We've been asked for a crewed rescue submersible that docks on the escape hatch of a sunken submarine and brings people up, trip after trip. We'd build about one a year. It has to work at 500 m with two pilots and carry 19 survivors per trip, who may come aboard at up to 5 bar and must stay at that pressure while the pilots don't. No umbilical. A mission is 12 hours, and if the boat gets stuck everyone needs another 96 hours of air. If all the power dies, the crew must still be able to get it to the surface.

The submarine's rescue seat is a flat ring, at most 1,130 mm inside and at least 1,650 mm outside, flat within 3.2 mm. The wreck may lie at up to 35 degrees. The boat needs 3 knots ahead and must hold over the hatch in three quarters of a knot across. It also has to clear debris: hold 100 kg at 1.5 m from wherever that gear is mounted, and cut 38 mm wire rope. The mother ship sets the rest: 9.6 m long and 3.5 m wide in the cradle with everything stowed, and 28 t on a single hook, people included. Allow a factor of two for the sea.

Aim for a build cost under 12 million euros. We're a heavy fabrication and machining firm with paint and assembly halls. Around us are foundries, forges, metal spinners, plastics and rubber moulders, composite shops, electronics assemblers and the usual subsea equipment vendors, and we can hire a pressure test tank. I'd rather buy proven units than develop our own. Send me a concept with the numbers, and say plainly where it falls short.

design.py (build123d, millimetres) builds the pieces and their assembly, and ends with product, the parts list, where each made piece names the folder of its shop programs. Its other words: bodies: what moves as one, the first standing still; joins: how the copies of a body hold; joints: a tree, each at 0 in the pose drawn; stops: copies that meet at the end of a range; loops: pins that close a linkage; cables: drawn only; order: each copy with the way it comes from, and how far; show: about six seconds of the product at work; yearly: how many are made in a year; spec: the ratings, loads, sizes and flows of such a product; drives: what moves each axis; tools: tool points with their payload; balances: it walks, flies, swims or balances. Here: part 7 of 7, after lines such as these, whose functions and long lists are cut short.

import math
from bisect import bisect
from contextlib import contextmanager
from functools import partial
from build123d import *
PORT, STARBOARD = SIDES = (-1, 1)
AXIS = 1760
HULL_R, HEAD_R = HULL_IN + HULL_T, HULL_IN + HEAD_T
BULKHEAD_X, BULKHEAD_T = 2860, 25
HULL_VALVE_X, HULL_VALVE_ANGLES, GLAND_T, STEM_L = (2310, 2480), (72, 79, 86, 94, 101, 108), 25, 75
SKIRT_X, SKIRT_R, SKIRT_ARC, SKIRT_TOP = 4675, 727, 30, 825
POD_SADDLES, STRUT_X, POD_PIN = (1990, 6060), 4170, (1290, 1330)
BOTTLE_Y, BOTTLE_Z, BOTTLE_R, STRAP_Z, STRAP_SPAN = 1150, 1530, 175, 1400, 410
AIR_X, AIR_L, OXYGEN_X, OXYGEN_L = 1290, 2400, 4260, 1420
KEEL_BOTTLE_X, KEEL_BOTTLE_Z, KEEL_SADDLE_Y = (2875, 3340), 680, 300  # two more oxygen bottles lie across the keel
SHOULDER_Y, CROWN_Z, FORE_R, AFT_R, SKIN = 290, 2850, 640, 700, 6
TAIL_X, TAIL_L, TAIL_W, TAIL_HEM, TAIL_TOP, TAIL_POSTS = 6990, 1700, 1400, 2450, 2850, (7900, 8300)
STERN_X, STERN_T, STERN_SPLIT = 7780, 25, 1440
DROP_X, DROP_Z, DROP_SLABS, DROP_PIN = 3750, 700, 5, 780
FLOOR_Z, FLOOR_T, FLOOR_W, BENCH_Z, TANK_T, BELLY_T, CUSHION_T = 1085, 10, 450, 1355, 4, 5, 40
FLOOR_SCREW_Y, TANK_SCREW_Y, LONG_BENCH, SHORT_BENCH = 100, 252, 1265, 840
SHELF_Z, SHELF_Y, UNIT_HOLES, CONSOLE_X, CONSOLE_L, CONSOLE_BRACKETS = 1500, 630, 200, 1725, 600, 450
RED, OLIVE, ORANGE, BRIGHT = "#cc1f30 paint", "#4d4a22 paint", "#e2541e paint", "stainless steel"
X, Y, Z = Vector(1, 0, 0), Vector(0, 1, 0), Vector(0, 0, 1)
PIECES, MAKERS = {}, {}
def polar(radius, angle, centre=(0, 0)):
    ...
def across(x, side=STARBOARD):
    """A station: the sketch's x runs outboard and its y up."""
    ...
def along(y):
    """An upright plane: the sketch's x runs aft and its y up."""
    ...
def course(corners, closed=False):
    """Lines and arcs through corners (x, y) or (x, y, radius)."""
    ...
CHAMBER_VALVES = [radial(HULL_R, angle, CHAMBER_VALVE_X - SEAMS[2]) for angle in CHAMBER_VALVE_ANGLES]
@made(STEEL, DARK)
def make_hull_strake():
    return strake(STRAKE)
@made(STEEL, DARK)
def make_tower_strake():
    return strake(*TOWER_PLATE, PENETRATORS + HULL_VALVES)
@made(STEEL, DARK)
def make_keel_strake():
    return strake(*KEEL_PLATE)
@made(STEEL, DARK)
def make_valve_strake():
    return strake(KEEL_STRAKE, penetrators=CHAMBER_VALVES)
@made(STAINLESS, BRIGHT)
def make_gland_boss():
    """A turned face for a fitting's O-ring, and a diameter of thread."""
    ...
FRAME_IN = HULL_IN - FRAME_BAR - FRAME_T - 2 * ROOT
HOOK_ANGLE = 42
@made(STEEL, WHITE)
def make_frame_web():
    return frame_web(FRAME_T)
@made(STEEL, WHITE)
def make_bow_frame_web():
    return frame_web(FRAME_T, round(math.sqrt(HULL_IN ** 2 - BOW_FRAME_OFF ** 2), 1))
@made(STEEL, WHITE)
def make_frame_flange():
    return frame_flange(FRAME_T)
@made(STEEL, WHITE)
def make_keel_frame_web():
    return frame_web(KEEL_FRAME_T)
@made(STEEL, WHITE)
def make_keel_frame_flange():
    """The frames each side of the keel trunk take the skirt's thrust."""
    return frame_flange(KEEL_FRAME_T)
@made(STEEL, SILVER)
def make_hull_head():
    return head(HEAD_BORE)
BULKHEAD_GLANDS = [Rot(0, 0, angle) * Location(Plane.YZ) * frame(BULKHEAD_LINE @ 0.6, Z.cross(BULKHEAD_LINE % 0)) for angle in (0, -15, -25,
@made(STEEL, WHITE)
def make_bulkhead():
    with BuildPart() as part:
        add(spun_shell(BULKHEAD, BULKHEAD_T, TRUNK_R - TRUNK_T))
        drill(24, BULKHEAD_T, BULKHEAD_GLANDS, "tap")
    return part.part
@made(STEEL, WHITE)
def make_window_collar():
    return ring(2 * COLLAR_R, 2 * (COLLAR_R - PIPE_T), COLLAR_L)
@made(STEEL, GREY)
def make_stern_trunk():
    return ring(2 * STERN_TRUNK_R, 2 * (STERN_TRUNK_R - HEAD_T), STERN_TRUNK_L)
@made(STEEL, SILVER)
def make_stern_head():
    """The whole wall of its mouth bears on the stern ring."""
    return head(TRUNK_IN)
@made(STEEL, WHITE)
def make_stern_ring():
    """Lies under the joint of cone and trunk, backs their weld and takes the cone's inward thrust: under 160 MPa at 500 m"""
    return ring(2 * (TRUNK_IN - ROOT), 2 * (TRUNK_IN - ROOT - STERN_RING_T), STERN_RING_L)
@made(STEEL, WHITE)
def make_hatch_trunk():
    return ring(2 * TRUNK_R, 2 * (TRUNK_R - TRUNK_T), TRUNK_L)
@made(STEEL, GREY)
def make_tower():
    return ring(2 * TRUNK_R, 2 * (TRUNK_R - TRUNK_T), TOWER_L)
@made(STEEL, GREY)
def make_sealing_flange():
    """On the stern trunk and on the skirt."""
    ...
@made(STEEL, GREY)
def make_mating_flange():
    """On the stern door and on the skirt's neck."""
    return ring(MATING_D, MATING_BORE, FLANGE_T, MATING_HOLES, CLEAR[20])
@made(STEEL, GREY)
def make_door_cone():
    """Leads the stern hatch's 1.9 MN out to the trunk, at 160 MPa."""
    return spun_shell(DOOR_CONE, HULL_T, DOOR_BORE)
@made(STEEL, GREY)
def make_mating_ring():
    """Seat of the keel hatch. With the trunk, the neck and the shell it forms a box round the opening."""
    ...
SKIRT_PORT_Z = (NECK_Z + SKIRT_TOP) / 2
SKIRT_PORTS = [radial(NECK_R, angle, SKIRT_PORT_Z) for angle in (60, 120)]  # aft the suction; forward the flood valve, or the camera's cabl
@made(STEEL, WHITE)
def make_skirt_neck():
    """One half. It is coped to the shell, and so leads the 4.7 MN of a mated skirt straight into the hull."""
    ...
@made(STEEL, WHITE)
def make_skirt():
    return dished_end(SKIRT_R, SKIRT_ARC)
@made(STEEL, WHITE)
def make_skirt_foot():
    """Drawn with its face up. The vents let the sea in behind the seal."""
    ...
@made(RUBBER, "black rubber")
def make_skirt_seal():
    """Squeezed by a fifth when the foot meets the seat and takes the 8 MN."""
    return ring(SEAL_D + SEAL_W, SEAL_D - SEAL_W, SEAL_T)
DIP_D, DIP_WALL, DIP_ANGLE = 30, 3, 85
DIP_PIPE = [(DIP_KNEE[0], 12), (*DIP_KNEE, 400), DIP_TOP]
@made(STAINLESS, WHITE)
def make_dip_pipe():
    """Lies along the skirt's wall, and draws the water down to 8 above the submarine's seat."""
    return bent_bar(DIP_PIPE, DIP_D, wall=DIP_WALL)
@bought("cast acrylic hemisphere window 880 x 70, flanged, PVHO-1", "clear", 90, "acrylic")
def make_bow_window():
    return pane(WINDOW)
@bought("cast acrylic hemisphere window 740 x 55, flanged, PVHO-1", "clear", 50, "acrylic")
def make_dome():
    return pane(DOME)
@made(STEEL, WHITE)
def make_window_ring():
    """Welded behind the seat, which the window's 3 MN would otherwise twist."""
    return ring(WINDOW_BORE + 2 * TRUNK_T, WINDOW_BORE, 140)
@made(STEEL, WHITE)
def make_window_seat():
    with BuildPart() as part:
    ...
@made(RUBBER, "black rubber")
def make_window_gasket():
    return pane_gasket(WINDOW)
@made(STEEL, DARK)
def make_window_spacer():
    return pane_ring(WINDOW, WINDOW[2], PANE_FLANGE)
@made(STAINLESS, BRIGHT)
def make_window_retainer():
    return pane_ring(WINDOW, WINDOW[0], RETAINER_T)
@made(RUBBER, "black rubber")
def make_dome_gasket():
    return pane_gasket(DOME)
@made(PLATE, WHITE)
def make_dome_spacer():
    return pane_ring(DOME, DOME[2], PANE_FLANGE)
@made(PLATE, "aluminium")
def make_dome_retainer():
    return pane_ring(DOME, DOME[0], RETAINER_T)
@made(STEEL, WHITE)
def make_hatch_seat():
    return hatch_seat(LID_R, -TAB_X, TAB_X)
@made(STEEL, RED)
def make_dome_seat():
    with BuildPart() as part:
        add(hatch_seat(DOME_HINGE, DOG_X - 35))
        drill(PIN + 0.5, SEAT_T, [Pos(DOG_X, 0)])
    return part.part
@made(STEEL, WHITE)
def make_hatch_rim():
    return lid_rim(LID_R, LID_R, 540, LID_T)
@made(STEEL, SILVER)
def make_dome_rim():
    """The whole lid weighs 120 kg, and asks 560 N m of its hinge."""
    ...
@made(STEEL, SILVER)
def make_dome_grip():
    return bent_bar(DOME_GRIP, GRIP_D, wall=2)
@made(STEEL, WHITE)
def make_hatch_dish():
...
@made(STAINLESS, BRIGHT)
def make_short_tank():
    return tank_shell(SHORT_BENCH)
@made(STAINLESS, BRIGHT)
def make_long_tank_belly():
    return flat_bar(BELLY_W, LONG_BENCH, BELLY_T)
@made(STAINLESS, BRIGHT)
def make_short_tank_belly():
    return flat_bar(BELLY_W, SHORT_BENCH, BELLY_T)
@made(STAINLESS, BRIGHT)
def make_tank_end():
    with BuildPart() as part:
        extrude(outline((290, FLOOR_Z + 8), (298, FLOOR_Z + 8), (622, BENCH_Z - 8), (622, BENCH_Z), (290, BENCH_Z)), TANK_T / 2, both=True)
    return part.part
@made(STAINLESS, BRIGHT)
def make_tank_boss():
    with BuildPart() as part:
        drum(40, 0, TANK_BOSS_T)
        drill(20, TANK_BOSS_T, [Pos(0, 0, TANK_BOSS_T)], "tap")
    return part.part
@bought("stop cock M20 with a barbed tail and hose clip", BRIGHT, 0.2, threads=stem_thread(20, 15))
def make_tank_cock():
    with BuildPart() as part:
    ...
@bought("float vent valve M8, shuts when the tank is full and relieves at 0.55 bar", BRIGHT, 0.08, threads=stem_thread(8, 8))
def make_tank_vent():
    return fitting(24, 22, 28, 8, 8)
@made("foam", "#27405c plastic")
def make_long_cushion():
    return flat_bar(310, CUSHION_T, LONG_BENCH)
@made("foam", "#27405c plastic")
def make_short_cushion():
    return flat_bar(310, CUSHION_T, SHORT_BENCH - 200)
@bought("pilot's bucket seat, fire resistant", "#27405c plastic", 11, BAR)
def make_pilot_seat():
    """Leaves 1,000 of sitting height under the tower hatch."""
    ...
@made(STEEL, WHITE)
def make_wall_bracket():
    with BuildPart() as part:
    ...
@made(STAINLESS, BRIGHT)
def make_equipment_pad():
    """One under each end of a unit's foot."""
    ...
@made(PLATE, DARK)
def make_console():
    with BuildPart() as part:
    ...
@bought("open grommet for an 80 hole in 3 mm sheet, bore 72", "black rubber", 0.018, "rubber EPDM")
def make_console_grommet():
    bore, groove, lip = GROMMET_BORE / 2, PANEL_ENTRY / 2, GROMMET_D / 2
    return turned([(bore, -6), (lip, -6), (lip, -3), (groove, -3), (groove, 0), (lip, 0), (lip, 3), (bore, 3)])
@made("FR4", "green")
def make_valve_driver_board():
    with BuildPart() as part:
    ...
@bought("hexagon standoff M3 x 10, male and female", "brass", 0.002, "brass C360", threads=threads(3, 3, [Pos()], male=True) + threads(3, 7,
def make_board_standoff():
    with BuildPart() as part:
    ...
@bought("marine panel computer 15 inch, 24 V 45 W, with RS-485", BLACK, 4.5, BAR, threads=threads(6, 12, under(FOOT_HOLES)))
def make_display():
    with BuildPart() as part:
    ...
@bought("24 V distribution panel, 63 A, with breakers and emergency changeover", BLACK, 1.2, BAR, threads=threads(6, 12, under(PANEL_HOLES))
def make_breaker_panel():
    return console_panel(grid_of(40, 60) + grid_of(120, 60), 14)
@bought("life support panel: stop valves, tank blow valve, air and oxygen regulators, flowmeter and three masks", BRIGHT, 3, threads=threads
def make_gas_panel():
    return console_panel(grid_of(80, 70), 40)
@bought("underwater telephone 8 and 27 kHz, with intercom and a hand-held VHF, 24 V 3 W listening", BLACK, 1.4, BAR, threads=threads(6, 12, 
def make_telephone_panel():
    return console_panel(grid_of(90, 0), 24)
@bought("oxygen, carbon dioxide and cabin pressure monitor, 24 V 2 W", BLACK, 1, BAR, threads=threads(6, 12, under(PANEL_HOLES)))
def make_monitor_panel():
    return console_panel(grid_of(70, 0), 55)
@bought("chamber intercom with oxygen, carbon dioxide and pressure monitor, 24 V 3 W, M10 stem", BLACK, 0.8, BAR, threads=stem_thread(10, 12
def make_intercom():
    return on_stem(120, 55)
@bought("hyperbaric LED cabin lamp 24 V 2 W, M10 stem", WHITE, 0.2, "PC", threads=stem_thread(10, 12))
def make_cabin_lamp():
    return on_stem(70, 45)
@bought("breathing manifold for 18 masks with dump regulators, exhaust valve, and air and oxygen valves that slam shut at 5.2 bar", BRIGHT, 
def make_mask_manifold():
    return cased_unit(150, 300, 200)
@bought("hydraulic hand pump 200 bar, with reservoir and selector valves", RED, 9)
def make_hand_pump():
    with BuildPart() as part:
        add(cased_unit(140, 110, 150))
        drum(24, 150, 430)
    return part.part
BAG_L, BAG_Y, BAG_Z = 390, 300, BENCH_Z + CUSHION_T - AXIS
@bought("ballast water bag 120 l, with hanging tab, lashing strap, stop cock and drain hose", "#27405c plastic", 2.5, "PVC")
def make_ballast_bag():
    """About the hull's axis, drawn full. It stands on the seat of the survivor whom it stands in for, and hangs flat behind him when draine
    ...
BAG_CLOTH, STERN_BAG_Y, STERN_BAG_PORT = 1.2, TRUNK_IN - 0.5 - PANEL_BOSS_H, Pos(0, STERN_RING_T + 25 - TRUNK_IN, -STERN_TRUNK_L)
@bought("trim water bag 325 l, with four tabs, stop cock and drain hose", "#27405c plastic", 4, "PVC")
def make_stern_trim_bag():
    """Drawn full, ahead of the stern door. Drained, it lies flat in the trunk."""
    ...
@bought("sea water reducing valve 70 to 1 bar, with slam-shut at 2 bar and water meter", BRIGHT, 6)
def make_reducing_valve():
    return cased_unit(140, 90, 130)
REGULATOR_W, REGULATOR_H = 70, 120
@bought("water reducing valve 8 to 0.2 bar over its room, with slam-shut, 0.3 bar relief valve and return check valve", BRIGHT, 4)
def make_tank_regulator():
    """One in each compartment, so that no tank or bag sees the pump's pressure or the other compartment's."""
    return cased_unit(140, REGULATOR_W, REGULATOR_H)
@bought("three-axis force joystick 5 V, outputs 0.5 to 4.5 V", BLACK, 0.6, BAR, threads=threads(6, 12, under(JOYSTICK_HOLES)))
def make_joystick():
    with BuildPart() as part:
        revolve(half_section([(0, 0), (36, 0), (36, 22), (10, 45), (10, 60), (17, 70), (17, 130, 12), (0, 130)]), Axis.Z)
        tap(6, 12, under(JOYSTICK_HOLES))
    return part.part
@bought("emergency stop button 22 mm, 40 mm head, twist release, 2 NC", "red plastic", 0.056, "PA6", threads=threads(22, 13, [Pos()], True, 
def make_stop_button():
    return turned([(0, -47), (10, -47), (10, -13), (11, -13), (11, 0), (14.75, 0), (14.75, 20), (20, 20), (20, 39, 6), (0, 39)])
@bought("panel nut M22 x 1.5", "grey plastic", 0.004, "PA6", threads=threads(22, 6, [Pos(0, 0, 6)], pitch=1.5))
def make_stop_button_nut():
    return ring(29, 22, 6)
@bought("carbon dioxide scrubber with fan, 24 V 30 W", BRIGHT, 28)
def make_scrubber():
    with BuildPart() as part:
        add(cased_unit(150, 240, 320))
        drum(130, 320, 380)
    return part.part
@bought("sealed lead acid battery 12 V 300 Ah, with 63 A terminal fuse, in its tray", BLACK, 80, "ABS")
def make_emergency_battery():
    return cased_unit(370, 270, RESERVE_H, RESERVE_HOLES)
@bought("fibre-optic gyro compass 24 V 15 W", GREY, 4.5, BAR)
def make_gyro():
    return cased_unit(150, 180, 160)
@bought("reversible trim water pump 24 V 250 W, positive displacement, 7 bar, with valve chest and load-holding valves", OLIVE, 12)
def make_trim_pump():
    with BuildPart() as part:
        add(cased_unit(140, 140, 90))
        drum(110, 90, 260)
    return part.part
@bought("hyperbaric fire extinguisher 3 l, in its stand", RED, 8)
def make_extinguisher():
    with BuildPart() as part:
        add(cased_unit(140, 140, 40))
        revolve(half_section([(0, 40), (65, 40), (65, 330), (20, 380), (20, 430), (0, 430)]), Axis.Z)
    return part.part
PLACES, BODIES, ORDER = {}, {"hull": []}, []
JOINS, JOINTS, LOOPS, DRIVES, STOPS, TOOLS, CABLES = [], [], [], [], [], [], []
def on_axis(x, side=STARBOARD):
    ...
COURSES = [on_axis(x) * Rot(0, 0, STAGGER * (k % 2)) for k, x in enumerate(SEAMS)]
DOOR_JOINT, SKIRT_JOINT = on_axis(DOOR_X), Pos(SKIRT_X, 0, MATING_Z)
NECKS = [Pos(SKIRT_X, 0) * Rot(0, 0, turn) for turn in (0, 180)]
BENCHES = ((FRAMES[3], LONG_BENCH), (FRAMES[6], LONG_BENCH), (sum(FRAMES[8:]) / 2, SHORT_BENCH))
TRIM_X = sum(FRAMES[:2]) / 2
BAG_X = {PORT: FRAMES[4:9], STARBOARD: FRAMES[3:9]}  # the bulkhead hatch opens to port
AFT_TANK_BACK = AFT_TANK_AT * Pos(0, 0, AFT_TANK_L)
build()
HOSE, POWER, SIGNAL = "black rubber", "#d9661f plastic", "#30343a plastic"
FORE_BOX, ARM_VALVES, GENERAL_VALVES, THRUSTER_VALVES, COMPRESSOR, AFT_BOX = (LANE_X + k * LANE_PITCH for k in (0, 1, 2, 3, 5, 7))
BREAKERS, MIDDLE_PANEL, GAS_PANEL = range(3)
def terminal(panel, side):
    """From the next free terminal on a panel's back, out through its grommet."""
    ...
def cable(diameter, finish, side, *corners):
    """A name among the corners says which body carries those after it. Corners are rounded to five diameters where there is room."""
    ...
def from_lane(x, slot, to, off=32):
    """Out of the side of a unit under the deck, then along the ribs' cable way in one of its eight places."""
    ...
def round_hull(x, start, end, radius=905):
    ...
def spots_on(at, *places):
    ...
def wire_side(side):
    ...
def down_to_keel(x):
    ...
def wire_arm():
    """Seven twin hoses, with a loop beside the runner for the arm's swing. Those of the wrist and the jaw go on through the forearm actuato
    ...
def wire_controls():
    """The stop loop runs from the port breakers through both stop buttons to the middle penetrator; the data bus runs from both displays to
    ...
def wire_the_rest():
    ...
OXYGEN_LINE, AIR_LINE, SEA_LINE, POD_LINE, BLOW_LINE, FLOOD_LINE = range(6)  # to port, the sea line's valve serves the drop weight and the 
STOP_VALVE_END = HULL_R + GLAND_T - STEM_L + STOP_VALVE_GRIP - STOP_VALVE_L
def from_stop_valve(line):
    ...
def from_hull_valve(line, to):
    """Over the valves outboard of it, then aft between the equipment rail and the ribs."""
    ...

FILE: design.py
def to_tank(x, side):
    return spots_on(across(x + (side - 1) * TANK_PORT.position.Z) * TANK_PORT, (0, 0, TANK_BOSS_T + TANK_COCK_H + 35), (0, 0, TANK_BOSS_T + TANK_COCK_H))


PUMP_X, VALVE_CHEST = STERN_X - STERN_T / 2 - 90, [(TRIM_X + 200, y, BENCH_Z + 60) for y in (400, 230)]
REDUCER_Y, REDUCER_TOP = PILOT_UNITS[2].position.Y, FLOOR_Z + FLOOR_T + 130


def on_regulator(floor, *places):
    return spots_on(Pos(REGULATORS[floor].position + Z * (FLOOR_Z + FLOOR_T)), *places)


def hand_line(side, line, to, *corners):
    """From the hand pump straight to what it works, outboard of the open tower hatch."""
    x = PILOT_UNITS[4].position.X + 20 * (line - POD_LINE)
    cable(8, HOSE, side, *from_stop_valve(line), (x + 150, 400, 2280), (x + 40, 430, 1900), (x, 315, 1730), (x, 270, 1400), (x, 130, 1200), (x, 55, 1200))
    cable(8, HOSE, side, *from_hull_valve(line, to), *corners)

def pipe_side(side):
    oxygen, air = ([*from_hull_valve(line, x - 40), *round_hull(x, 58, -20)] for line, x in ((OXYGEN_LINE, 3970), (AIR_LINE, 3890)))
    cable(8, BRIGHT, side, *oxygen, (4010, 960, 1400), (OXYGEN_X - 15, 960, 1400), (OXYGEN_X - 15, BOTTLE_Y, BOTTLE_Z), (OXYGEN_X, BOTTLE_Y, BOTTLE_Z))
    x, y = KEEL_BOTTLE_X[side == STARBOARD], OXYGEN_L / 2
    cable(8, BRIGHT, side, (x, y, KEEL_BOTTLE_Z), (x, y + 80, KEEL_BOTTLE_Z), (x, 680, 1140), (3600, 680, 1140), (3600, 790, 1310), (4070, 790, 1310), (4070, 960, 1310), (4070, 960, 1400))
    cable(8, BRIGHT, side, *air, (3890, BOTTLE_Y, BOTTLE_Z), (AIR_X + AIR_L + 130, BOTTLE_Y, BOTTLE_Z))
    for k, line in enumerate((OXYGEN_LINE, AIR_LINE, BLOW_LINE)):
        cable(8, BRIGHT, side, *from_stop_valve(line), (2290, 560, 2150 + 15 * k), (2100, 660, 1700 + 15 * k), (CONSOLE_X + 250, 620, 1620), *terminal(GAS_PANEL, side)[::-1])
    for ribs, way in zip(AIR_BAYS.values(), SIDES):
        x = sum(ribs) / 2
        valve = across(x) * AIR_PORT * Pos(0, 0, GLAND_T + VALVE_H - 15)
        feed = from_hull_valve(BLOW_LINE, x - 160) if way > 0 else [*from_hull_valve(BLOW_LINE, x)[:2], (2230, 370, 2720)]
        cable(8, BRIGHT, side, *feed, (x - way * 110, 430, 2652), (x - way * 110, 600, 2652), *spots_on(valve, (0, way * 60, 0), (0, way * 16, 0)))
        cable(6, SIGNAL, side, *from_lane(FORE_BOX + way * 130, 0, x - way * 40, 10), *spots_on(valve, (-45, 0, 0), (-16, 0, 0)))
    valve, over = AFT_TANK_BACK * AFT_TANK_PORTS[1] * Pos(0, 0, GLAND_T + VALVE_H), TAIL_TOP - 16
    x, y, z = valve.position
    cable(8, BRIGHT, side, *from_hull_valve(BLOW_LINE, 4100), (4250, 326, 2632), (6890, 326, 2632), (7000, y, over), (x + 50, y, over), (x + 50, y, z), (x, y, z))
    cable(6, SIGNAL, side, *from_lane(AFT_BOX + 40, 2, 6900), (7040, y + 10, over), (x + 50, y + 10, over), (x + 50, y + 10, z), (x, y + 10, z))
    hand_line(side, POD_LINE, 4265, *round_hull(4305, 55, 45, HULL_R + 7), *round_hull(4305, 39, 33, HULL_R + 7), *round_hull(4305, 24, -18), (4300, 1000, 1290),
              (4215, 1100, 1270), (4050, 1150, 1275), (4050, POD_PIN[0] - 36, POD_PIN[1] - 10))
    port, dip = NECKS[0] * SKIRT_PORTS[0], NECKS[0] * Rot(0, 0, DIP_ANGLE) * along(0)
    mouth = course(DIP_PIPE)[-1]
    cable(24, HOSE, side, *spots_on(dip, mouth @ 1, mouth @ 1 + (mouth % 1) * 60), *spots_on(port, (0, 0, -120), (0, 0, GLAND_T - STEM_L)))
    suction = spots_on(port, (0, 0, GLAND_T + VALVE_H), (0, 0, 140))
    cable(24, BRIGHT, side, *suction, (5250, 560, SKIRT_PORT_Z), (5280, 470, 930), (PUMP_X - 80, 470, 930), (PUMP_X, 560, 1040), (PUMP_X, 560, 1185))
    cable(20, HOSE, side, *on_regulator("Pilot floor", (0, 70, 60), (0, 130, 60)), *to_tank(TRIM_X, side))
    main = on_regulator("Mid floor", (REGULATOR_W / 2, 40, 60), (160, 40, 60))
    for x, _ in BENCHES:
        round_trunk = [(SKIRT_X + dx, y, FLOOR_Z + 110) for dx, y in ((-400, 200), (-180, 270), (-150, 400), (150, 400), (180, 270), (400, 200))] * (x == BENCHES[1][0])
        cable(20, HOSE, side, *main, *round_trunk, *to_tank(x, side))
        main = to_tank(x, side)[::-1]
    for x in BAG_X[side]:
        bench = min((middle for middle, _ in BENCHES), key=lambda middle: abs(middle - x))
        cable(14, HOSE, side, *to_tank(bench, side)[::-1], (x - side * 100, 240, BENCH_Z - 80), (x - side * 100, 240, BENCH_Z + 100), (x - side * 100, BAG_Y, BENCH_Z + 100))
        strap = [(y, AXIS + z) for y, z in (polar(FRAME_IN - 4, HOOK_ANGLE - 1), (BAG_Y + 30, 240), (BAG_Y - 4, 165))]
        cable(5, HOSE, side, *[(x, y, z) for y, z in (*strap, (BAG_Y - 4, BENCH_Z + 90), (TANK_SCREW_Y, FLOOR_Z + TANK_T + 4))])


def pipe_the_rest():
    cable(14, HOSE, STARBOARD, *from_hull_valve(SEA_LINE, 6900), (7020, 450, 2560), (7100, 630, 2390), (7420, 670, 2150), (7520, 740, 1750), (7590, 620, 1420), (PUMP_X, 560, 1380), (PUMP_X, 560, 1315))
    cable(14, HOSE, STARBOARD, *from_stop_valve(SEA_LINE), (2500, 380, 2280), (2500, 320, 1700), (2400, REDUCER_Y, 1400), (2400, REDUCER_Y, REDUCER_TOP))
    cable(20, HOSE, STARBOARD, *VALVE_CHEST, (2470, REDUCER_Y, 1340), (2470, REDUCER_Y, REDUCER_TOP))
    cable(20, HOSE, STARBOARD, *to_tank(BENCHES[-1][0], STARBOARD)[::-1], (7300, 60, FLOOR_Z + 45), *spots_on(DOOR_JOINT * STERN_BAG_PORT, (0, 0, -130), (0, 0, 0)))
    hand_line(PORT, SEA_LINE, 3780, *down_to_keel(3820), (DROP_X + 160, 150, DROP_PIN), (DROP_X + 160, 37.5, DROP_PIN))
    hand_line(STARBOARD, FLOOD_LINE, 3780, *down_to_keel(3820), *spots_on(NECKS[0] * SKIRT_PORTS[1], (0, 0, 170), (0, 0, GLAND_T + 2 * VALVE_H)))
    x, y = BUOY_HOSE
    hand_line(PORT, FLOOD_LINE, x, (x, 336, 2720), (x, -y, 2780), (x, -y, CROWN_Z + 40), (x, 100, CROWN_Z + 40))
    _, air, oxygen, water = (on_axis(BULKHEAD_X) * at for at in BULKHEAD_GLANDS)
    stop = STOP_VALVE_GRIP - STEM_L - STOP_VALVE_L
    cable(20, HOSE, STARBOARD, *VALVE_CHEST, *on_regulator("Pilot floor", (0, 0, REGULATOR_H + 130), (0, 0, REGULATOR_H)))
    cable(20, HOSE, STARBOARD, *VALVE_CHEST, (2730, 60, 1260), *spots_on(water, (0, 0, stop - 110), (0, 0, stop)))
    cable(20, HOSE, STARBOARD, *spots_on(water, (0, 0, VALVE_H), (0, 0, 130)), *on_regulator("Mid floor", (-REGULATOR_W / 2, 0, 70)))
    for k, at in enumerate((air, oxygen)):
        y, z = polar(700, 58 - 3 * k, (0, AXIS))
        cable(8, BRIGHT, STARBOARD, *terminal(GAS_PANEL, STARBOARD), (CONSOLE_X + 250, 630, 1600), (2100, 700, 1700), (2700, y + 60, z - 40), *spots_on(at, (0, 0, stop - 55), (0, 0, stop)))
        cable(8, BRIGHT, STARBOARD, *spots_on(at, (0, 0, VALVE_H), (0, 0, 110)), (3300, y, z), (SKIRT_X - 60, y, z), (SKIRT_X + 20 * k, SHELF_Y, 1950), (SKIRT_X + 20 * k, SHELF_Y, SHELF_Z + 200))


def pipe_chamber():
    """Mask dump and exhaust, from the manifold through the shell to the compressor."""
    for k, at in enumerate(COURSES[2] * at for at in CHAMBER_VALVES[:2]):
        x, (stop, below, tip, above) = SKIRT_X + 110 - 40 * k, spots_on(at, *[(0, 0, z) for z in (STOP_VALVE_END - HULL_R, -175, GLAND_T + VALVE_H, 135)])
        cable(14, HOSE, STARBOARD, (x, SHELF_Y, SHELF_Z + 200), (x, SHELF_Y, 2100), (x, 400, 2400), (x, below.Y, below.Z), below, stop)
        cable(14, HOSE, STARBOARD, tip, above, (COMPRESSOR + COMPRESSOR_W / 2, above.Y, above.Z))
    cable(14, HOSE, PORT, *from_lane(GENERAL_VALVES + 140, 5, COMPRESSOR), *from_lane(COMPRESSOR, 5, 0)[1::-1])


for flank in SIDES:
    wire_side(flank)
    pipe_side(flank)
pipe_the_rest()
pipe_chamber()
wire_arm()
wire_controls()
wire_the_rest()

if __name__ == "__main__":
    def copies(name):
        piece = MAKERS[name]()
        return [place * piece for place in PLACES[name]]

    assembly = Compound(children=[
        *copies("Hull strake"),  # Hull strake
        *copies("Tower strake"),  # Tower strake
        *copies("Keel strake"),  # Keel strake
        *copies("Valve strake"),  # Valve strake
        *copies("Gland boss"),  # Gland boss
        *copies("Frame web"),  # Frame web
        *copies("Bow frame web"),  # Bow frame web
        *copies("Frame flange"),  # Frame flange
        *copies("Keel frame web"),  # Keel frame web
        *copies("Keel frame flange"),  # Keel frame flange
        *copies("Hull head"),  # Hull head
        *copies("Bulkhead"),  # Bulkhead
        *copies("Window collar"),  # Window collar
        *copies("Stern trunk"),  # Stern trunk
        *copies("Stern head"),  # Stern head
        *copies("Stern ring"),  # Stern ring
        *copies("Hatch trunk"),  # Hatch trunk
        *copies("Tower"),  # Tower
        *copies("Sealing flange"),  # Sealing flange
        *copies("Mating flange"),  # Mating flange
        *copies("Door cone"),  # Door cone
        *copies("Mating ring"),  # Mating ring
        *copies("Skirt neck"),  # Skirt neck
        *copies("Skirt"),  # Skirt
        *copies("Skirt foot"),  # Skirt foot
        *copies("Skirt seal"),  # Skirt seal
        *copies("Dip pipe"),  # Dip pipe
        *copies("Bow window"),  # Bow window
        *copies("Dome"),  # Dome
        *copies("Window ring"),  # Window ring
        *copies("Window seat"),  # Window seat
        *copies("Window gasket"),  # Window gasket
        *copies("Window spacer"),  # Window spacer
        *copies("Window retainer"),  # Window retainer
        *copies("Dome gasket"),  # Dome gasket
        *copies("Dome spacer"),  # Dome spacer
        *copies("Dome retainer"),  # Dome retainer
        *copies("Hatch seat"),  # Hatch seat
        *copies("Dome seat"),  # Dome seat
        *copies("Hatch rim"),  # Hatch rim
        *copies("Dome rim"),  # Dome rim
        *copies("Dome grip"),  # Dome grip
        *copies("Hatch dish"),  # Hatch dish
        *copies("Equaliser boss"),  # Equaliser boss
        *copies("Viewport boss"),  # Viewport boss
        *copies("Viewport"),  # Viewport
        *copies("Viewport gasket"),  # Viewport gasket
        *copies("Viewport retainer"),  # Viewport retainer
        *copies("Equalising valve"),  # Equalising valve
        *copies("Hinge arm"),  # Hinge arm
        *copies("Hinge lug"),  # Hinge lug
        *copies("Catch body"),  # Catch body
        *copies("Catch pin"),  # Catch pin
        *copies("Balance case"),  # Balance case
        *copies("Balance arbor"),  # Balance arbor
        *copies("Hinge bolt"),  # Hinge bolt
        *copies("Spindle boss"),  # Spindle boss
        *copies("Hatch spindle"),  # Hatch spindle
        *copies("Spindle collar"),  # Spindle collar
        *copies("Spindle nut"),  # Spindle nut
        *copies("Strongback"),  # Strongback
        *copies("Handwheel"),  # Handwheel
        *copies("Small handwheel"),  # Small handwheel
        *copies("Dog sleeve"),  # Dog sleeve
        *copies("Hatch dog"),  # Hatch dog
        *copies("Dog knob"),  # Dog knob
        *copies("Pod tube"),  # Pod tube
        *copies("Pod flange"),  # Pod flange
        *copies("Cap flange"),  # Cap flange
        *copies("Pod cap"),  # Pod cap
        *copies("Pod band"),  # Pod band
        *copies("Fender bar"),  # Fender bar
        *copies("Fender"),  # Fender
        *copies("Skid lug"),  # Skid lug
        *copies("Battery tray"),  # Battery tray
        *copies("Traction battery"),  # Traction battery
        *copies("Contactor box"),  # Contactor box
        *copies("Pod saddle"),  # Pod saddle
        *copies("Strut cheek"),  # Strut cheek
        *copies("Strut back"),  # Strut back
        *copies("Pod lug"),  # Pod lug
        *copies("Release barrel"),  # Release barrel
        *copies("Release pin"),  # Release pin
        *copies("Clevis washer"),  # Clevis washer
        *copies("Air bottle"),  # Air bottle
        *copies("Valve guard"),  # Valve guard
        *copies("Oxygen bottle"),  # Oxygen bottle
        *copies("Bottle saddle"),  # Bottle saddle
        *copies("Keel saddle"),  # Keel saddle
        *copies("Bottle liner"),  # Bottle liner
        *copies("Bottle strap"),  # Bottle strap
        *copies("Rail hanger"),  # Rail hanger
        *copies("Trim rail"),  # Trim rail
        *copies("Trim slab"),  # Trim slab
        *copies("Trim end plate"),  # Trim end plate
        *copies("Trim open plate"),  # Trim open plate
        *copies("Trim bush"),  # Trim bush
        *copies("Trim ram barrel"),  # Trim ram barrel
        *copies("Trim ram rod"),  # Trim ram rod
        *copies("Drop slab"),  # Drop slab
        *copies("Drop lug"),  # Drop lug
        *copies("Drop hanger"),  # Drop hanger
        *copies("Tie hanger"),  # Tie hanger
        *copies("Cross tie"),  # Cross tie
        *copies("Fore rib"),  # Fore rib
        *copies("Aft rib"),  # Aft rib
        *copies("Bow rib"),  # Bow rib
        *copies("Cheek wall"),  # Cheek wall
        *copies("Port fore fairing"),  # Port fore fairing
        *copies("Starboard fore fairing"),  # Starboard fore fairing
        *copies("Port mid fairing"),  # Port mid fairing
        *copies("Starboard mid fairing"),  # Starboard mid fairing
        *copies("Port aft fairing"),  # Port aft fairing
        *copies("Starboard aft fairing"),  # Starboard aft fairing
        *copies("Fairing step"),  # Fairing step
        *copies("Port fairing blend"),  # Port fairing blend
        *copies("Starboard fairing blend"),  # Starboard fairing blend
        *copies("Fairlead"),  # Fairlead
        *copies("Bow cheek"),  # Bow cheek
        *copies("Port nose"),  # Port nose
        *copies("Starboard nose"),  # Starboard nose
        *copies("Nose cover"),  # Nose cover
        *copies("Tunnel liner"),  # Tunnel liner
        *copies("Tail cover"),  # Tail cover
        *copies("Starboard tail blend"),  # Starboard tail blend
        *copies("Port tail blend"),  # Port tail blend
        *copies("Tail post"),  # Tail post
        *copies("Left side panel"),  # Left side panel
        *copies("Right side panel"),  # Right side panel
        *copies("Step pocket"),  # Step pocket
        *copies("Panel boss"),  # Panel boss
        *copies("Fore deck"),  # Fore deck
        *copies("Aft deck"),  # Aft deck
        *copies("Deck tread"),  # Deck tread
        *copies("Deck rail"),  # Deck rail
        *copies("Rail block"),  # Rail block
        *copies("Inner lift lug"),  # Inner lift lug
        *copies("Outer lift lug"),  # Outer lift lug
        *copies("Lift beam"),  # Lift beam
        *copies("Lift pin"),  # Lift pin
        *copies("Lift guide"),  # Lift guide
        *copies("Buoy latch"),  # Buoy latch
        *copies("Emergency buoy"),  # Emergency buoy
        *copies("Tether tube"),  # Tether tube
        *copies("Tube chock"),  # Tube chock
        *copies("Mast foot"),  # Mast foot
        *copies("Mast"),  # Mast
        *copies("Mast float"),  # Mast float
        *copies("Equipment rail"),  # Equipment rail
        *copies("Buoyancy block"),  # Buoyancy block
        *copies("Valve pack"),  # Valve pack
        *copies("Junction box"),  # Junction box
        *copies("Dump compressor"),  # Dump compressor
        *copies("Power pack"),  # Power pack
        *copies("Motor drive"),  # Motor drive
        *copies("Oil compensator"),  # Oil compensator
        *copies("Fore air tank"),  # Fore air tank
        *copies("Air tank"),  # Air tank
        *copies("Air tank end"),  # Air tank end
        *copies("Aft air tank"),  # Aft air tank
        *copies("Aft tank front"),  # Aft tank front
        *copies("Aft tank back"),  # Aft tank back
        *copies("Aft tank sleeve"),  # Aft tank sleeve
        *copies("Bow cradle"),  # Bow cradle
        *copies("Band foot"),  # Band foot
        *copies("Bow band"),  # Bow band
        *copies("Hoop block"),  # Hoop block
        *copies("Bow hoop"),  # Bow hoop
        *copies("Lower rung"),  # Lower rung
        *copies("Upper rung"),  # Upper rung
        *copies("Top rung"),  # Top rung
        *copies("Hoop foot"),  # Hoop foot
        *copies("Lamp yoke"),  # Lamp yoke
        *copies("Lamp body"),  # Lamp body
        *copies("Lamp lens"),  # Lamp lens
        *copies("Lamp knob"),  # Lamp knob
        *copies("Rope cutter"),  # Rope cutter
        *copies("Bumper"),  # Bumper
        *copies("Runner"),  # Runner
        *copies("Crush sleeve"),  # Crush sleeve
        *copies("Runner lug"),  # Runner lug
        *copies("Arm shelf"),  # Arm shelf
        *copies("Arm brace"),  # Arm brace
        *copies("Arm guard"),  # Arm guard
        *copies("Sensor shelf"),  # Sensor shelf
        *copies("Doppler log"),  # Doppler log
        *copies("Camera"),  # Camera
        *copies("Sonar"),  # Sonar
        *copies("Skirt camera"),  # Skirt camera
        *copies("Transducer"),  # Transducer
        *copies("Pinger"),  # Pinger
        *copies("Cage rail"),  # Cage rail
        *copies("Cage post"),  # Cage post
        *copies("Cage ear"),  # Cage ear
        *copies("Cage tab"),  # Cage tab
        *copies("Keel float"),  # Keel float
        *copies("Stern float"),  # Stern float
        *copies("Bilge float"),  # Bilge float
        *copies("Trunk float"),  # Trunk float
        *copies("Tail float"),  # Tail float
        *copies("Head float"),  # Head float
        *copies("End float"),  # End float
        *copies("Saddle float"),  # Saddle float
        *copies("Shoulder float"),  # Shoulder float
        *copies("Aft shoulder float"),  # Aft shoulder float
        *copies("Keel hanger"),  # Keel hanger
        *copies("Head hanger"),  # Head hanger
        *copies("Cone hanger"),  # Cone hanger
        *copies("Bilge hanger"),  # Bilge hanger
        *copies("Float washer"),  # Float washer
        *copies("Anode"),  # Anode
        *copies("Stern frame"),  # Stern frame
        *copies("Stern plate"),  # Stern plate
        *copies("Ballast pump"),  # Ballast pump
        *copies("Beam flange"),  # Beam flange
        *copies("Beam web"),  # Beam web
        *copies("Beam stiffener"),  # Beam stiffener
        *copies("Stock housing"),  # Stock housing
        *copies("Stock bush"),  # Stock bush
        *copies("Tiller hub"),  # Tiller hub
        *copies("Tiller"),  # Tiller
        *copies("Tiller bush"),  # Tiller bush
        *copies("Plane ram lug"),  # Plane ram lug
        *copies("Swivel ram lug"),  # Swivel ram lug
        *copies("Lower stock"),  # Lower stock
        *copies("Upper stock"),  # Upper stock
        *copies("Stock sleeve"),  # Stock sleeve
        *copies("Plane stock"),  # Plane stock
        *copies("Plane spar"),  # Plane spar
        *copies("Root fence"),  # Root fence
        *copies("Tip fence"),  # Tip fence
        *copies("Plane skin"),  # Plane skin
        *copies("Plane core"),  # Plane core
        *copies("Steering ram barrel"),  # Steering ram barrel
        *copies("Steering ram rod"),  # Steering ram rod
        *copies("Arm ram barrel"),  # Arm ram barrel
        *copies("Arm ram rod"),  # Arm ram rod
        *copies("Wrist ram barrel"),  # Wrist ram barrel
        *copies("Wrist ram rod"),  # Wrist ram rod
        *copies("Motor case"),  # Motor case
        *copies("Thruster body"),  # Thruster body
        *copies("Motor bell"),  # Motor bell
        *copies("Motor cap"),  # Motor cap
        *copies("Motor stator"),  # Motor stator
        *copies("Motor rotor"),  # Motor rotor
        *copies("Propeller shaft"),  # Propeller shaft
        *copies("Shaft key"),  # Shaft key
        *copies("Shaft spacer"),  # Shaft spacer
        *copies("Bearing shim"),  # Bearing shim
        *copies("Shaft washer"),  # Shaft washer
        *copies("Bearing outer ring"),  # Bearing outer ring
        *copies("Bearing inner ring"),  # Bearing inner ring
        *copies("Resolver stator"),  # Resolver stator
        *copies("Resolver rotor"),  # Resolver rotor
        *copies("Shaft seal"),  # Shaft seal
        *copies("Seal sleeve"),  # Seal sleeve
        *copies("Seal carrier"),  # Seal carrier
        *copies("Main duct"),  # Main duct
        *copies("Main strut"),  # Main strut
        *copies("Propeller hub"),  # Propeller hub
        *copies("Hub cone"),  # Hub cone
        *copies("Port propeller blade"),  # Port propeller blade
        *copies("Starboard propeller blade"),  # Starboard propeller blade
        *copies("Penetrator"),  # Penetrator
        *copies("Hull penetrator"),  # Hull penetrator
        *copies("Pod connector"),  # Pod connector
        *copies("Hull valve"),  # Hull valve
        *copies("Relief valve"),  # Relief valve
        *copies("Control connector"),  # Control connector
        *copies("Stop valve"),  # Stop valve
        *copies("Flood valve"),  # Flood valve
        *copies("Blow valve"),  # Blow valve
        *copies("Oil fitting"),  # Oil fitting
        *copies("Oil plug"),  # Oil plug
        *copies("Motor compensator"),  # Motor compensator
        *copies("Air tank boss"),  # Air tank boss
        *copies("Small duct"),  # Small duct
        *copies("Small strut"),  # Small strut
        *copies("Motor mount"),  # Motor mount
        *copies("Duct foot"),  # Duct foot
        *copies("Piston motor"),  # Piston motor
        *copies("Piston motor shaft"),  # Piston motor shaft
        *copies("Small propeller"),  # Small propeller
        *copies("Propeller washer"),  # Propeller washer
        *copies("Bow thruster post"),  # Bow thruster post
        *copies("Rotary actuator"),  # Rotary actuator
        *copies("Rotary output"),  # Rotary output
        *copies("Tilt bracket"),  # Tilt bracket
        *copies("Trunnion"),  # Trunnion
        *copies("Trunnion plate"),  # Trunnion plate
        *copies("Plane bracket"),  # Plane bracket
        *copies("Arm bush"),  # Arm bush
        *copies("Yoke disc"),  # Yoke disc
        *copies("Yoke cheek"),  # Yoke cheek
        *copies("Upper arm plate"),  # Upper arm plate
        *copies("Elbow cheek"),  # Elbow cheek
        *copies("Barrel disc"),  # Barrel disc
        *copies("Forearm actuator"),  # Forearm actuator
        *copies("Forearm output"),  # Forearm output
        *copies("Forearm plate"),  # Forearm plate
        *copies("Wrist cheek"),  # Wrist cheek
        *copies("Wrist disc"),  # Wrist disc
        *copies("Wrist motor"),  # Wrist motor
        *copies("Wrist output"),  # Wrist output
        *copies("Palm"),  # Palm
        *copies("Palm post"),  # Palm post
        *copies("Jaw cylinder"),  # Jaw cylinder
        *copies("Jaw rod"),  # Jaw rod
        *copies("Finger"),  # Finger
        *copies("Finger spacer"),  # Finger spacer
        *copies("Floor beam"),  # Floor beam
        *copies("Pilot beam"),  # Pilot beam
        *copies("Pilot floor"),  # Pilot floor
        *copies("Mid floor"),  # Mid floor
        *copies("Aft floor"),  # Aft floor
        *copies("Long tank"),  # Long tank
        *copies("Short tank"),  # Short tank
        *copies("Long tank belly"),  # Long tank belly
        *copies("Short tank belly"),  # Short tank belly
        *copies("Tank end"),  # Tank end
        *copies("Tank boss"),  # Tank boss
        *copies("Tank cock"),  # Tank cock
        *copies("Tank vent"),  # Tank vent
        *copies("Long cushion"),  # Long cushion
        *copies("Short cushion"),  # Short cushion
        *copies("Pilot seat"),  # Pilot seat
        *copies("Wall bracket"),  # Wall bracket
        *copies("Equipment pad"),  # Equipment pad
        *copies("Console"),  # Console
        *copies("Console grommet"),  # Console grommet
        *copies("Valve driver board"),  # Valve driver board
        *copies("Board standoff"),  # Board standoff
        *copies("Display"),  # Display
        *copies("Breaker panel"),  # Breaker panel
        *copies("Gas panel"),  # Gas panel
        *copies("Telephone panel"),  # Telephone panel
        *copies("Monitor panel"),  # Monitor panel
        *copies("Intercom"),  # Intercom
        *copies("Cabin lamp"),  # Cabin lamp
        *copies("Mask manifold"),  # Mask manifold
        *copies("Hand pump"),  # Hand pump
        *copies("Ballast bag"),  # Ballast bag
        *copies("Stern trim bag"),  # Stern trim bag
        *copies("Reducing valve"),  # Reducing valve
        *copies("Tank regulator"),  # Tank regulator
        *copies("Joystick"),  # Joystick
        *copies("Stop button"),  # Stop button
        *copies("Stop button nut"),  # Stop button nut
        *copies("Scrubber"),  # Scrubber
        *copies("Emergency battery"),  # Emergency battery
        *copies("Gyro"),  # Gyro
        *copies("Trim pump"),  # Trim pump
        *copies("Extinguisher"),  # Extinguisher
        *copies("Button screw M8x20"),  # Button screw M8x20
        *copies("Cap screw M10x20"),  # Cap screw M10x20
        *copies("Cap screw M3x6"),  # Cap screw M3x6
        *copies("Cap screw M6x12"),  # Cap screw M6x12
        *copies("O ring 646x10"),  # O ring 646x10
        *copies("Cap screw M10x30"),  # Cap screw M10x30
        *copies("Lock nut M16"),  # Lock nut M16
        *copies("Parallel pin 20x100"),  # Parallel pin 20x100
        *copies("O ring 49x6"),  # O ring 49x6
        *copies("Cap screw M8x25"),  # Cap screw M8x25
        *copies("Grooved pin 10x50"),  # Grooved pin 10x50
        *copies("O ring 880x6"),  # O ring 880x6
        *copies("Cap screw M16x60"),  # Cap screw M16x60
        *copies("O ring 1090x10"),  # O ring 1090x10
        *copies("Hex bolt M20x70"),  # Hex bolt M20x70
        *copies("Tie rod M20x600"),  # Tie rod M20x600
        *copies("Lock nut M20"),  # Lock nut M20
        *copies("Washer M8"),  # Washer M8
        *copies("Hex bolt M12x45"),  # Hex bolt M12x45
        *copies("Tie rod M20x310"),  # Tie rod M20x310
        *copies("Hex bolt M12x35"),  # Hex bolt M12x35
        *copies("Tie rod M16x515"),  # Tie rod M16x515
        *copies("Tie rod M16x605"),  # Tie rod M16x605
        *copies("Tie rod M16x1470"),  # Tie rod M16x1470
        *copies("Hex bolt M12x170"),  # Hex bolt M12x170
        *copies("Lock washer M10"),  # Lock washer M10
        *copies("Button screw M10x40"),  # Button screw M10x40
        *copies("Hex bolt M16x55"),  # Hex bolt M16x55
        *copies("O ring 192x3"),  # O ring 192x3
        *copies("Cap screw M8x40"),  # Cap screw M8x40
        *copies("Lock washer M16"),  # Lock washer M16
        *copies("Cap screw M8x160"),  # Cap screw M8x160
        *copies("O ring 49x3"),  # O ring 49x3
        *copies("O ring 102x3"),  # O ring 102x3
        *copies("Cap screw M12x90"),  # Cap screw M12x90
        *copies("Grooved pin 16x100"),  # Grooved pin 16x100
        *copies("Grooved pin 16x80"),  # Grooved pin 16x80
        *copies("Pivot screw 20x40"),  # Pivot screw 20x40
        *copies("O ring 570x6"),  # O ring 570x6
        *copies("Hex bolt M10x30"),  # Hex bolt M10x30
        *copies("Button screw M10x20"),  # Button screw M10x20
        *copies("Tie rod M20x175"),  # Tie rod M20x175
        *copies("Cap screw M12x60"),  # Cap screw M12x60
        *copies("Pivot screw 20x130"),  # Pivot screw 20x130
        *copies("Pivot screw 12x45"),  # Pivot screw 12x45
        *copies("Lock nut M10"),  # Lock nut M10
        *copies("Parallel pin 10x45"),  # Parallel pin 10x45
    ])

product = {
    "name": "Submarine rescue submersible, 9.6 m",
    "yearly": 1,
    "pieces": PIECES,
    "bodies": BODIES,
    "joins": JOINS,
    "joints": JOINTS,
    "loops": LOOPS,
    "stops": STOPS,
    "drives": DRIVES,
    "tools": TOOLS,
    "balances": True,  # it swims
    # 278 V, 130 A a side: four batteries in each pod, contactor box (160 A fuses), pull-apart connector (200 A), 26 mm cable, aft junction box.
    #   Main motor, 20 kW, 72 A: 22 mm cable to its drive pod, 24 mm cable on to the motor, with the resolver's and temperature switch's cores.
    #   Power pack, 15 kW, 54 A: 20 mm cable.
    # Control: the stop loop (24 V from the port breakers through both stop buttons in series) and the displays' RS-485 bus leave by the middle
    #   penetrator, and run in a 12 mm cable through the fore junction box to the aft one. From there:
    #   Contactor box: 12 mm cable, control connector and 8 mm lead, for its coil (on the stop loop), leak detector and battery management;
    #     a 5 mm lead goes on to each battery.
    #   Motor drive: 8 mm cable with speed command and enable (on the stop loop). Power pack: 8 mm cable to its starter.
    # 24 V, 60 A: converter in the fore junction box (12 mm cables from the aft one), through the hull penetrators to the breaker panels.
    #   Lamps, both cameras, sonar, Doppler log, telephone transducers and tank vents: 6 and 8 mm cables from the fore junction box.
    #   Displays, boards, gyro, trim pump, scrubber fans, telephone, monitors, intercom and cabin lamps: 4 and 6 mm cables from the breaker panels.
    #   The boards lie on the displays' bus; only the port one at its end has its terminator's jumper set.
    #   Joysticks and stop buttons: 5 mm cables to the boards. The tether's fibre runs down the mast to the aft junction box.
    #   Solenoids, 0.33 A each: the four valve driver boards, back through the penetrators, then two 14 mm cables to each valve pack.
    #   Position sensors of swivels, planes, tilts and roll weight: 5 mm cables to the valve packs, and RS-485 from there to the displays.
    # 24 V, 300 Ah in an emergency, 96 h of fans, lamps, monitors and telephone: two lead acid batteries in series, a pole to each breaker panel,
    #   and a two-core tie between the panels, all in 8 mm cable.
    # Both rails float: the hull carries no current, and the junction boxes watch the insulation.
    # 200 bar, 80 l/min: 22 mm pressure and return hoses from the power packs to the thruster valve pack, and on from pack to pack;
    #   a twin hose from there to each thruster, cylinder and actuator. The wrist's and jaw's oil passes through the forearm actuator's six-way union.
    #   Each piston motor has an 8 mm case drain back to the thruster valve pack's compensated oil.
    # Compensation: 10 mm hoses from the 12 l compensators to the valve packs and junction boxes, and from its own compensator to each main motor.
    # Without current: the hand pump has a line of its own to the drop weight, each pod release, the buoy and the skirt's flood valve,
    #   and the five air tanks are blown by hand from the gas panels.
    # Skirt: each ballast pump draws it down through a dip pipe and, outside the skirt, a 24 x 2 stainless tube that the sea cannot crush;
    #   the flood valve lets the sea back in, and each hatch has its equalising valve.
    # Ballast, 1,400 l in room for 1,975: starboard pump, hull and stop valve, reducing valve, trim pump, and from there through the cabin's regulator
    #   to its two tanks, or through the bulkhead's stop valve and the chamber's regulator to six bench tanks and twelve bags, each behind its own cock.
    #   The pump's 7 bar overcome the chamber's 5 and 0.35 of lift; each regulator holds its tanks 0.2 bar over their room. The bags drain into the submarine.
    # Air and oxygen: 8 mm tubes from the bottles through hull and stop valves to the gas panels, and on through the bulkhead's stop valves to the
    #   mask manifold, which shuts them off at 5.2 bar. Mask dump and exhaust: 14 mm hoses through stop and hull valves to the dump compressor.
    #   Each side's oxygen tube has two bottles, one above the pod and one under the keel: 13 h and 96 h more for 21 people.
    #   The chamber's relief valve opens at 5.5 bar over the outside, under the 8.3 that the strongbacks bear.
    # Either stop button opens the coils of both pods' contactors and the solenoids' supply; life support runs on.
    "cables": CABLES,
    "order": ORDER,
    "show": [
        {"move": {"port main propeller": 720, "starboard main propeller": -720, "starboard side propeller": 720, "port plane": -25, "starboard plane": -25, "port swivel": 18, "starboard swivel": 18}, "seconds": 1.5},
        {"move": {"port plane": 0, "starboard plane": 0, "port swivel": -15, "starboard swivel": -15, "starboard tilt": 90, "port side propeller": 720, "starboard side propeller": 1440,
                  "bow propeller": 720, "stern propeller": 720, "roll weight": 200}, "seconds": 1.5},
        {"move": {"slew": 30, "shoulder": -35, "elbow": 80, "forearm roll": 30, "wrist pitch": -50, "wrist roll": 90, "jaw": 11}, "seconds": 1.5},
        {"move": {"jaw": -11, "keel spindle": 90}, "seconds": 0.7},
        {"move": {"slew": -40, "shoulder": 10, "elbow": 40, "wrist pitch": 0, "keel hatch": 90, "port tilt": 90, "starboard tilt": 0}, "seconds": 1.5},
        {"move": {"keel catch": CATCH_STROKE}, "seconds": 0.3},
    ],
    "spec": {"grams": 28_000_000, "size": [9600, 3200, None], "volts": 278},
}
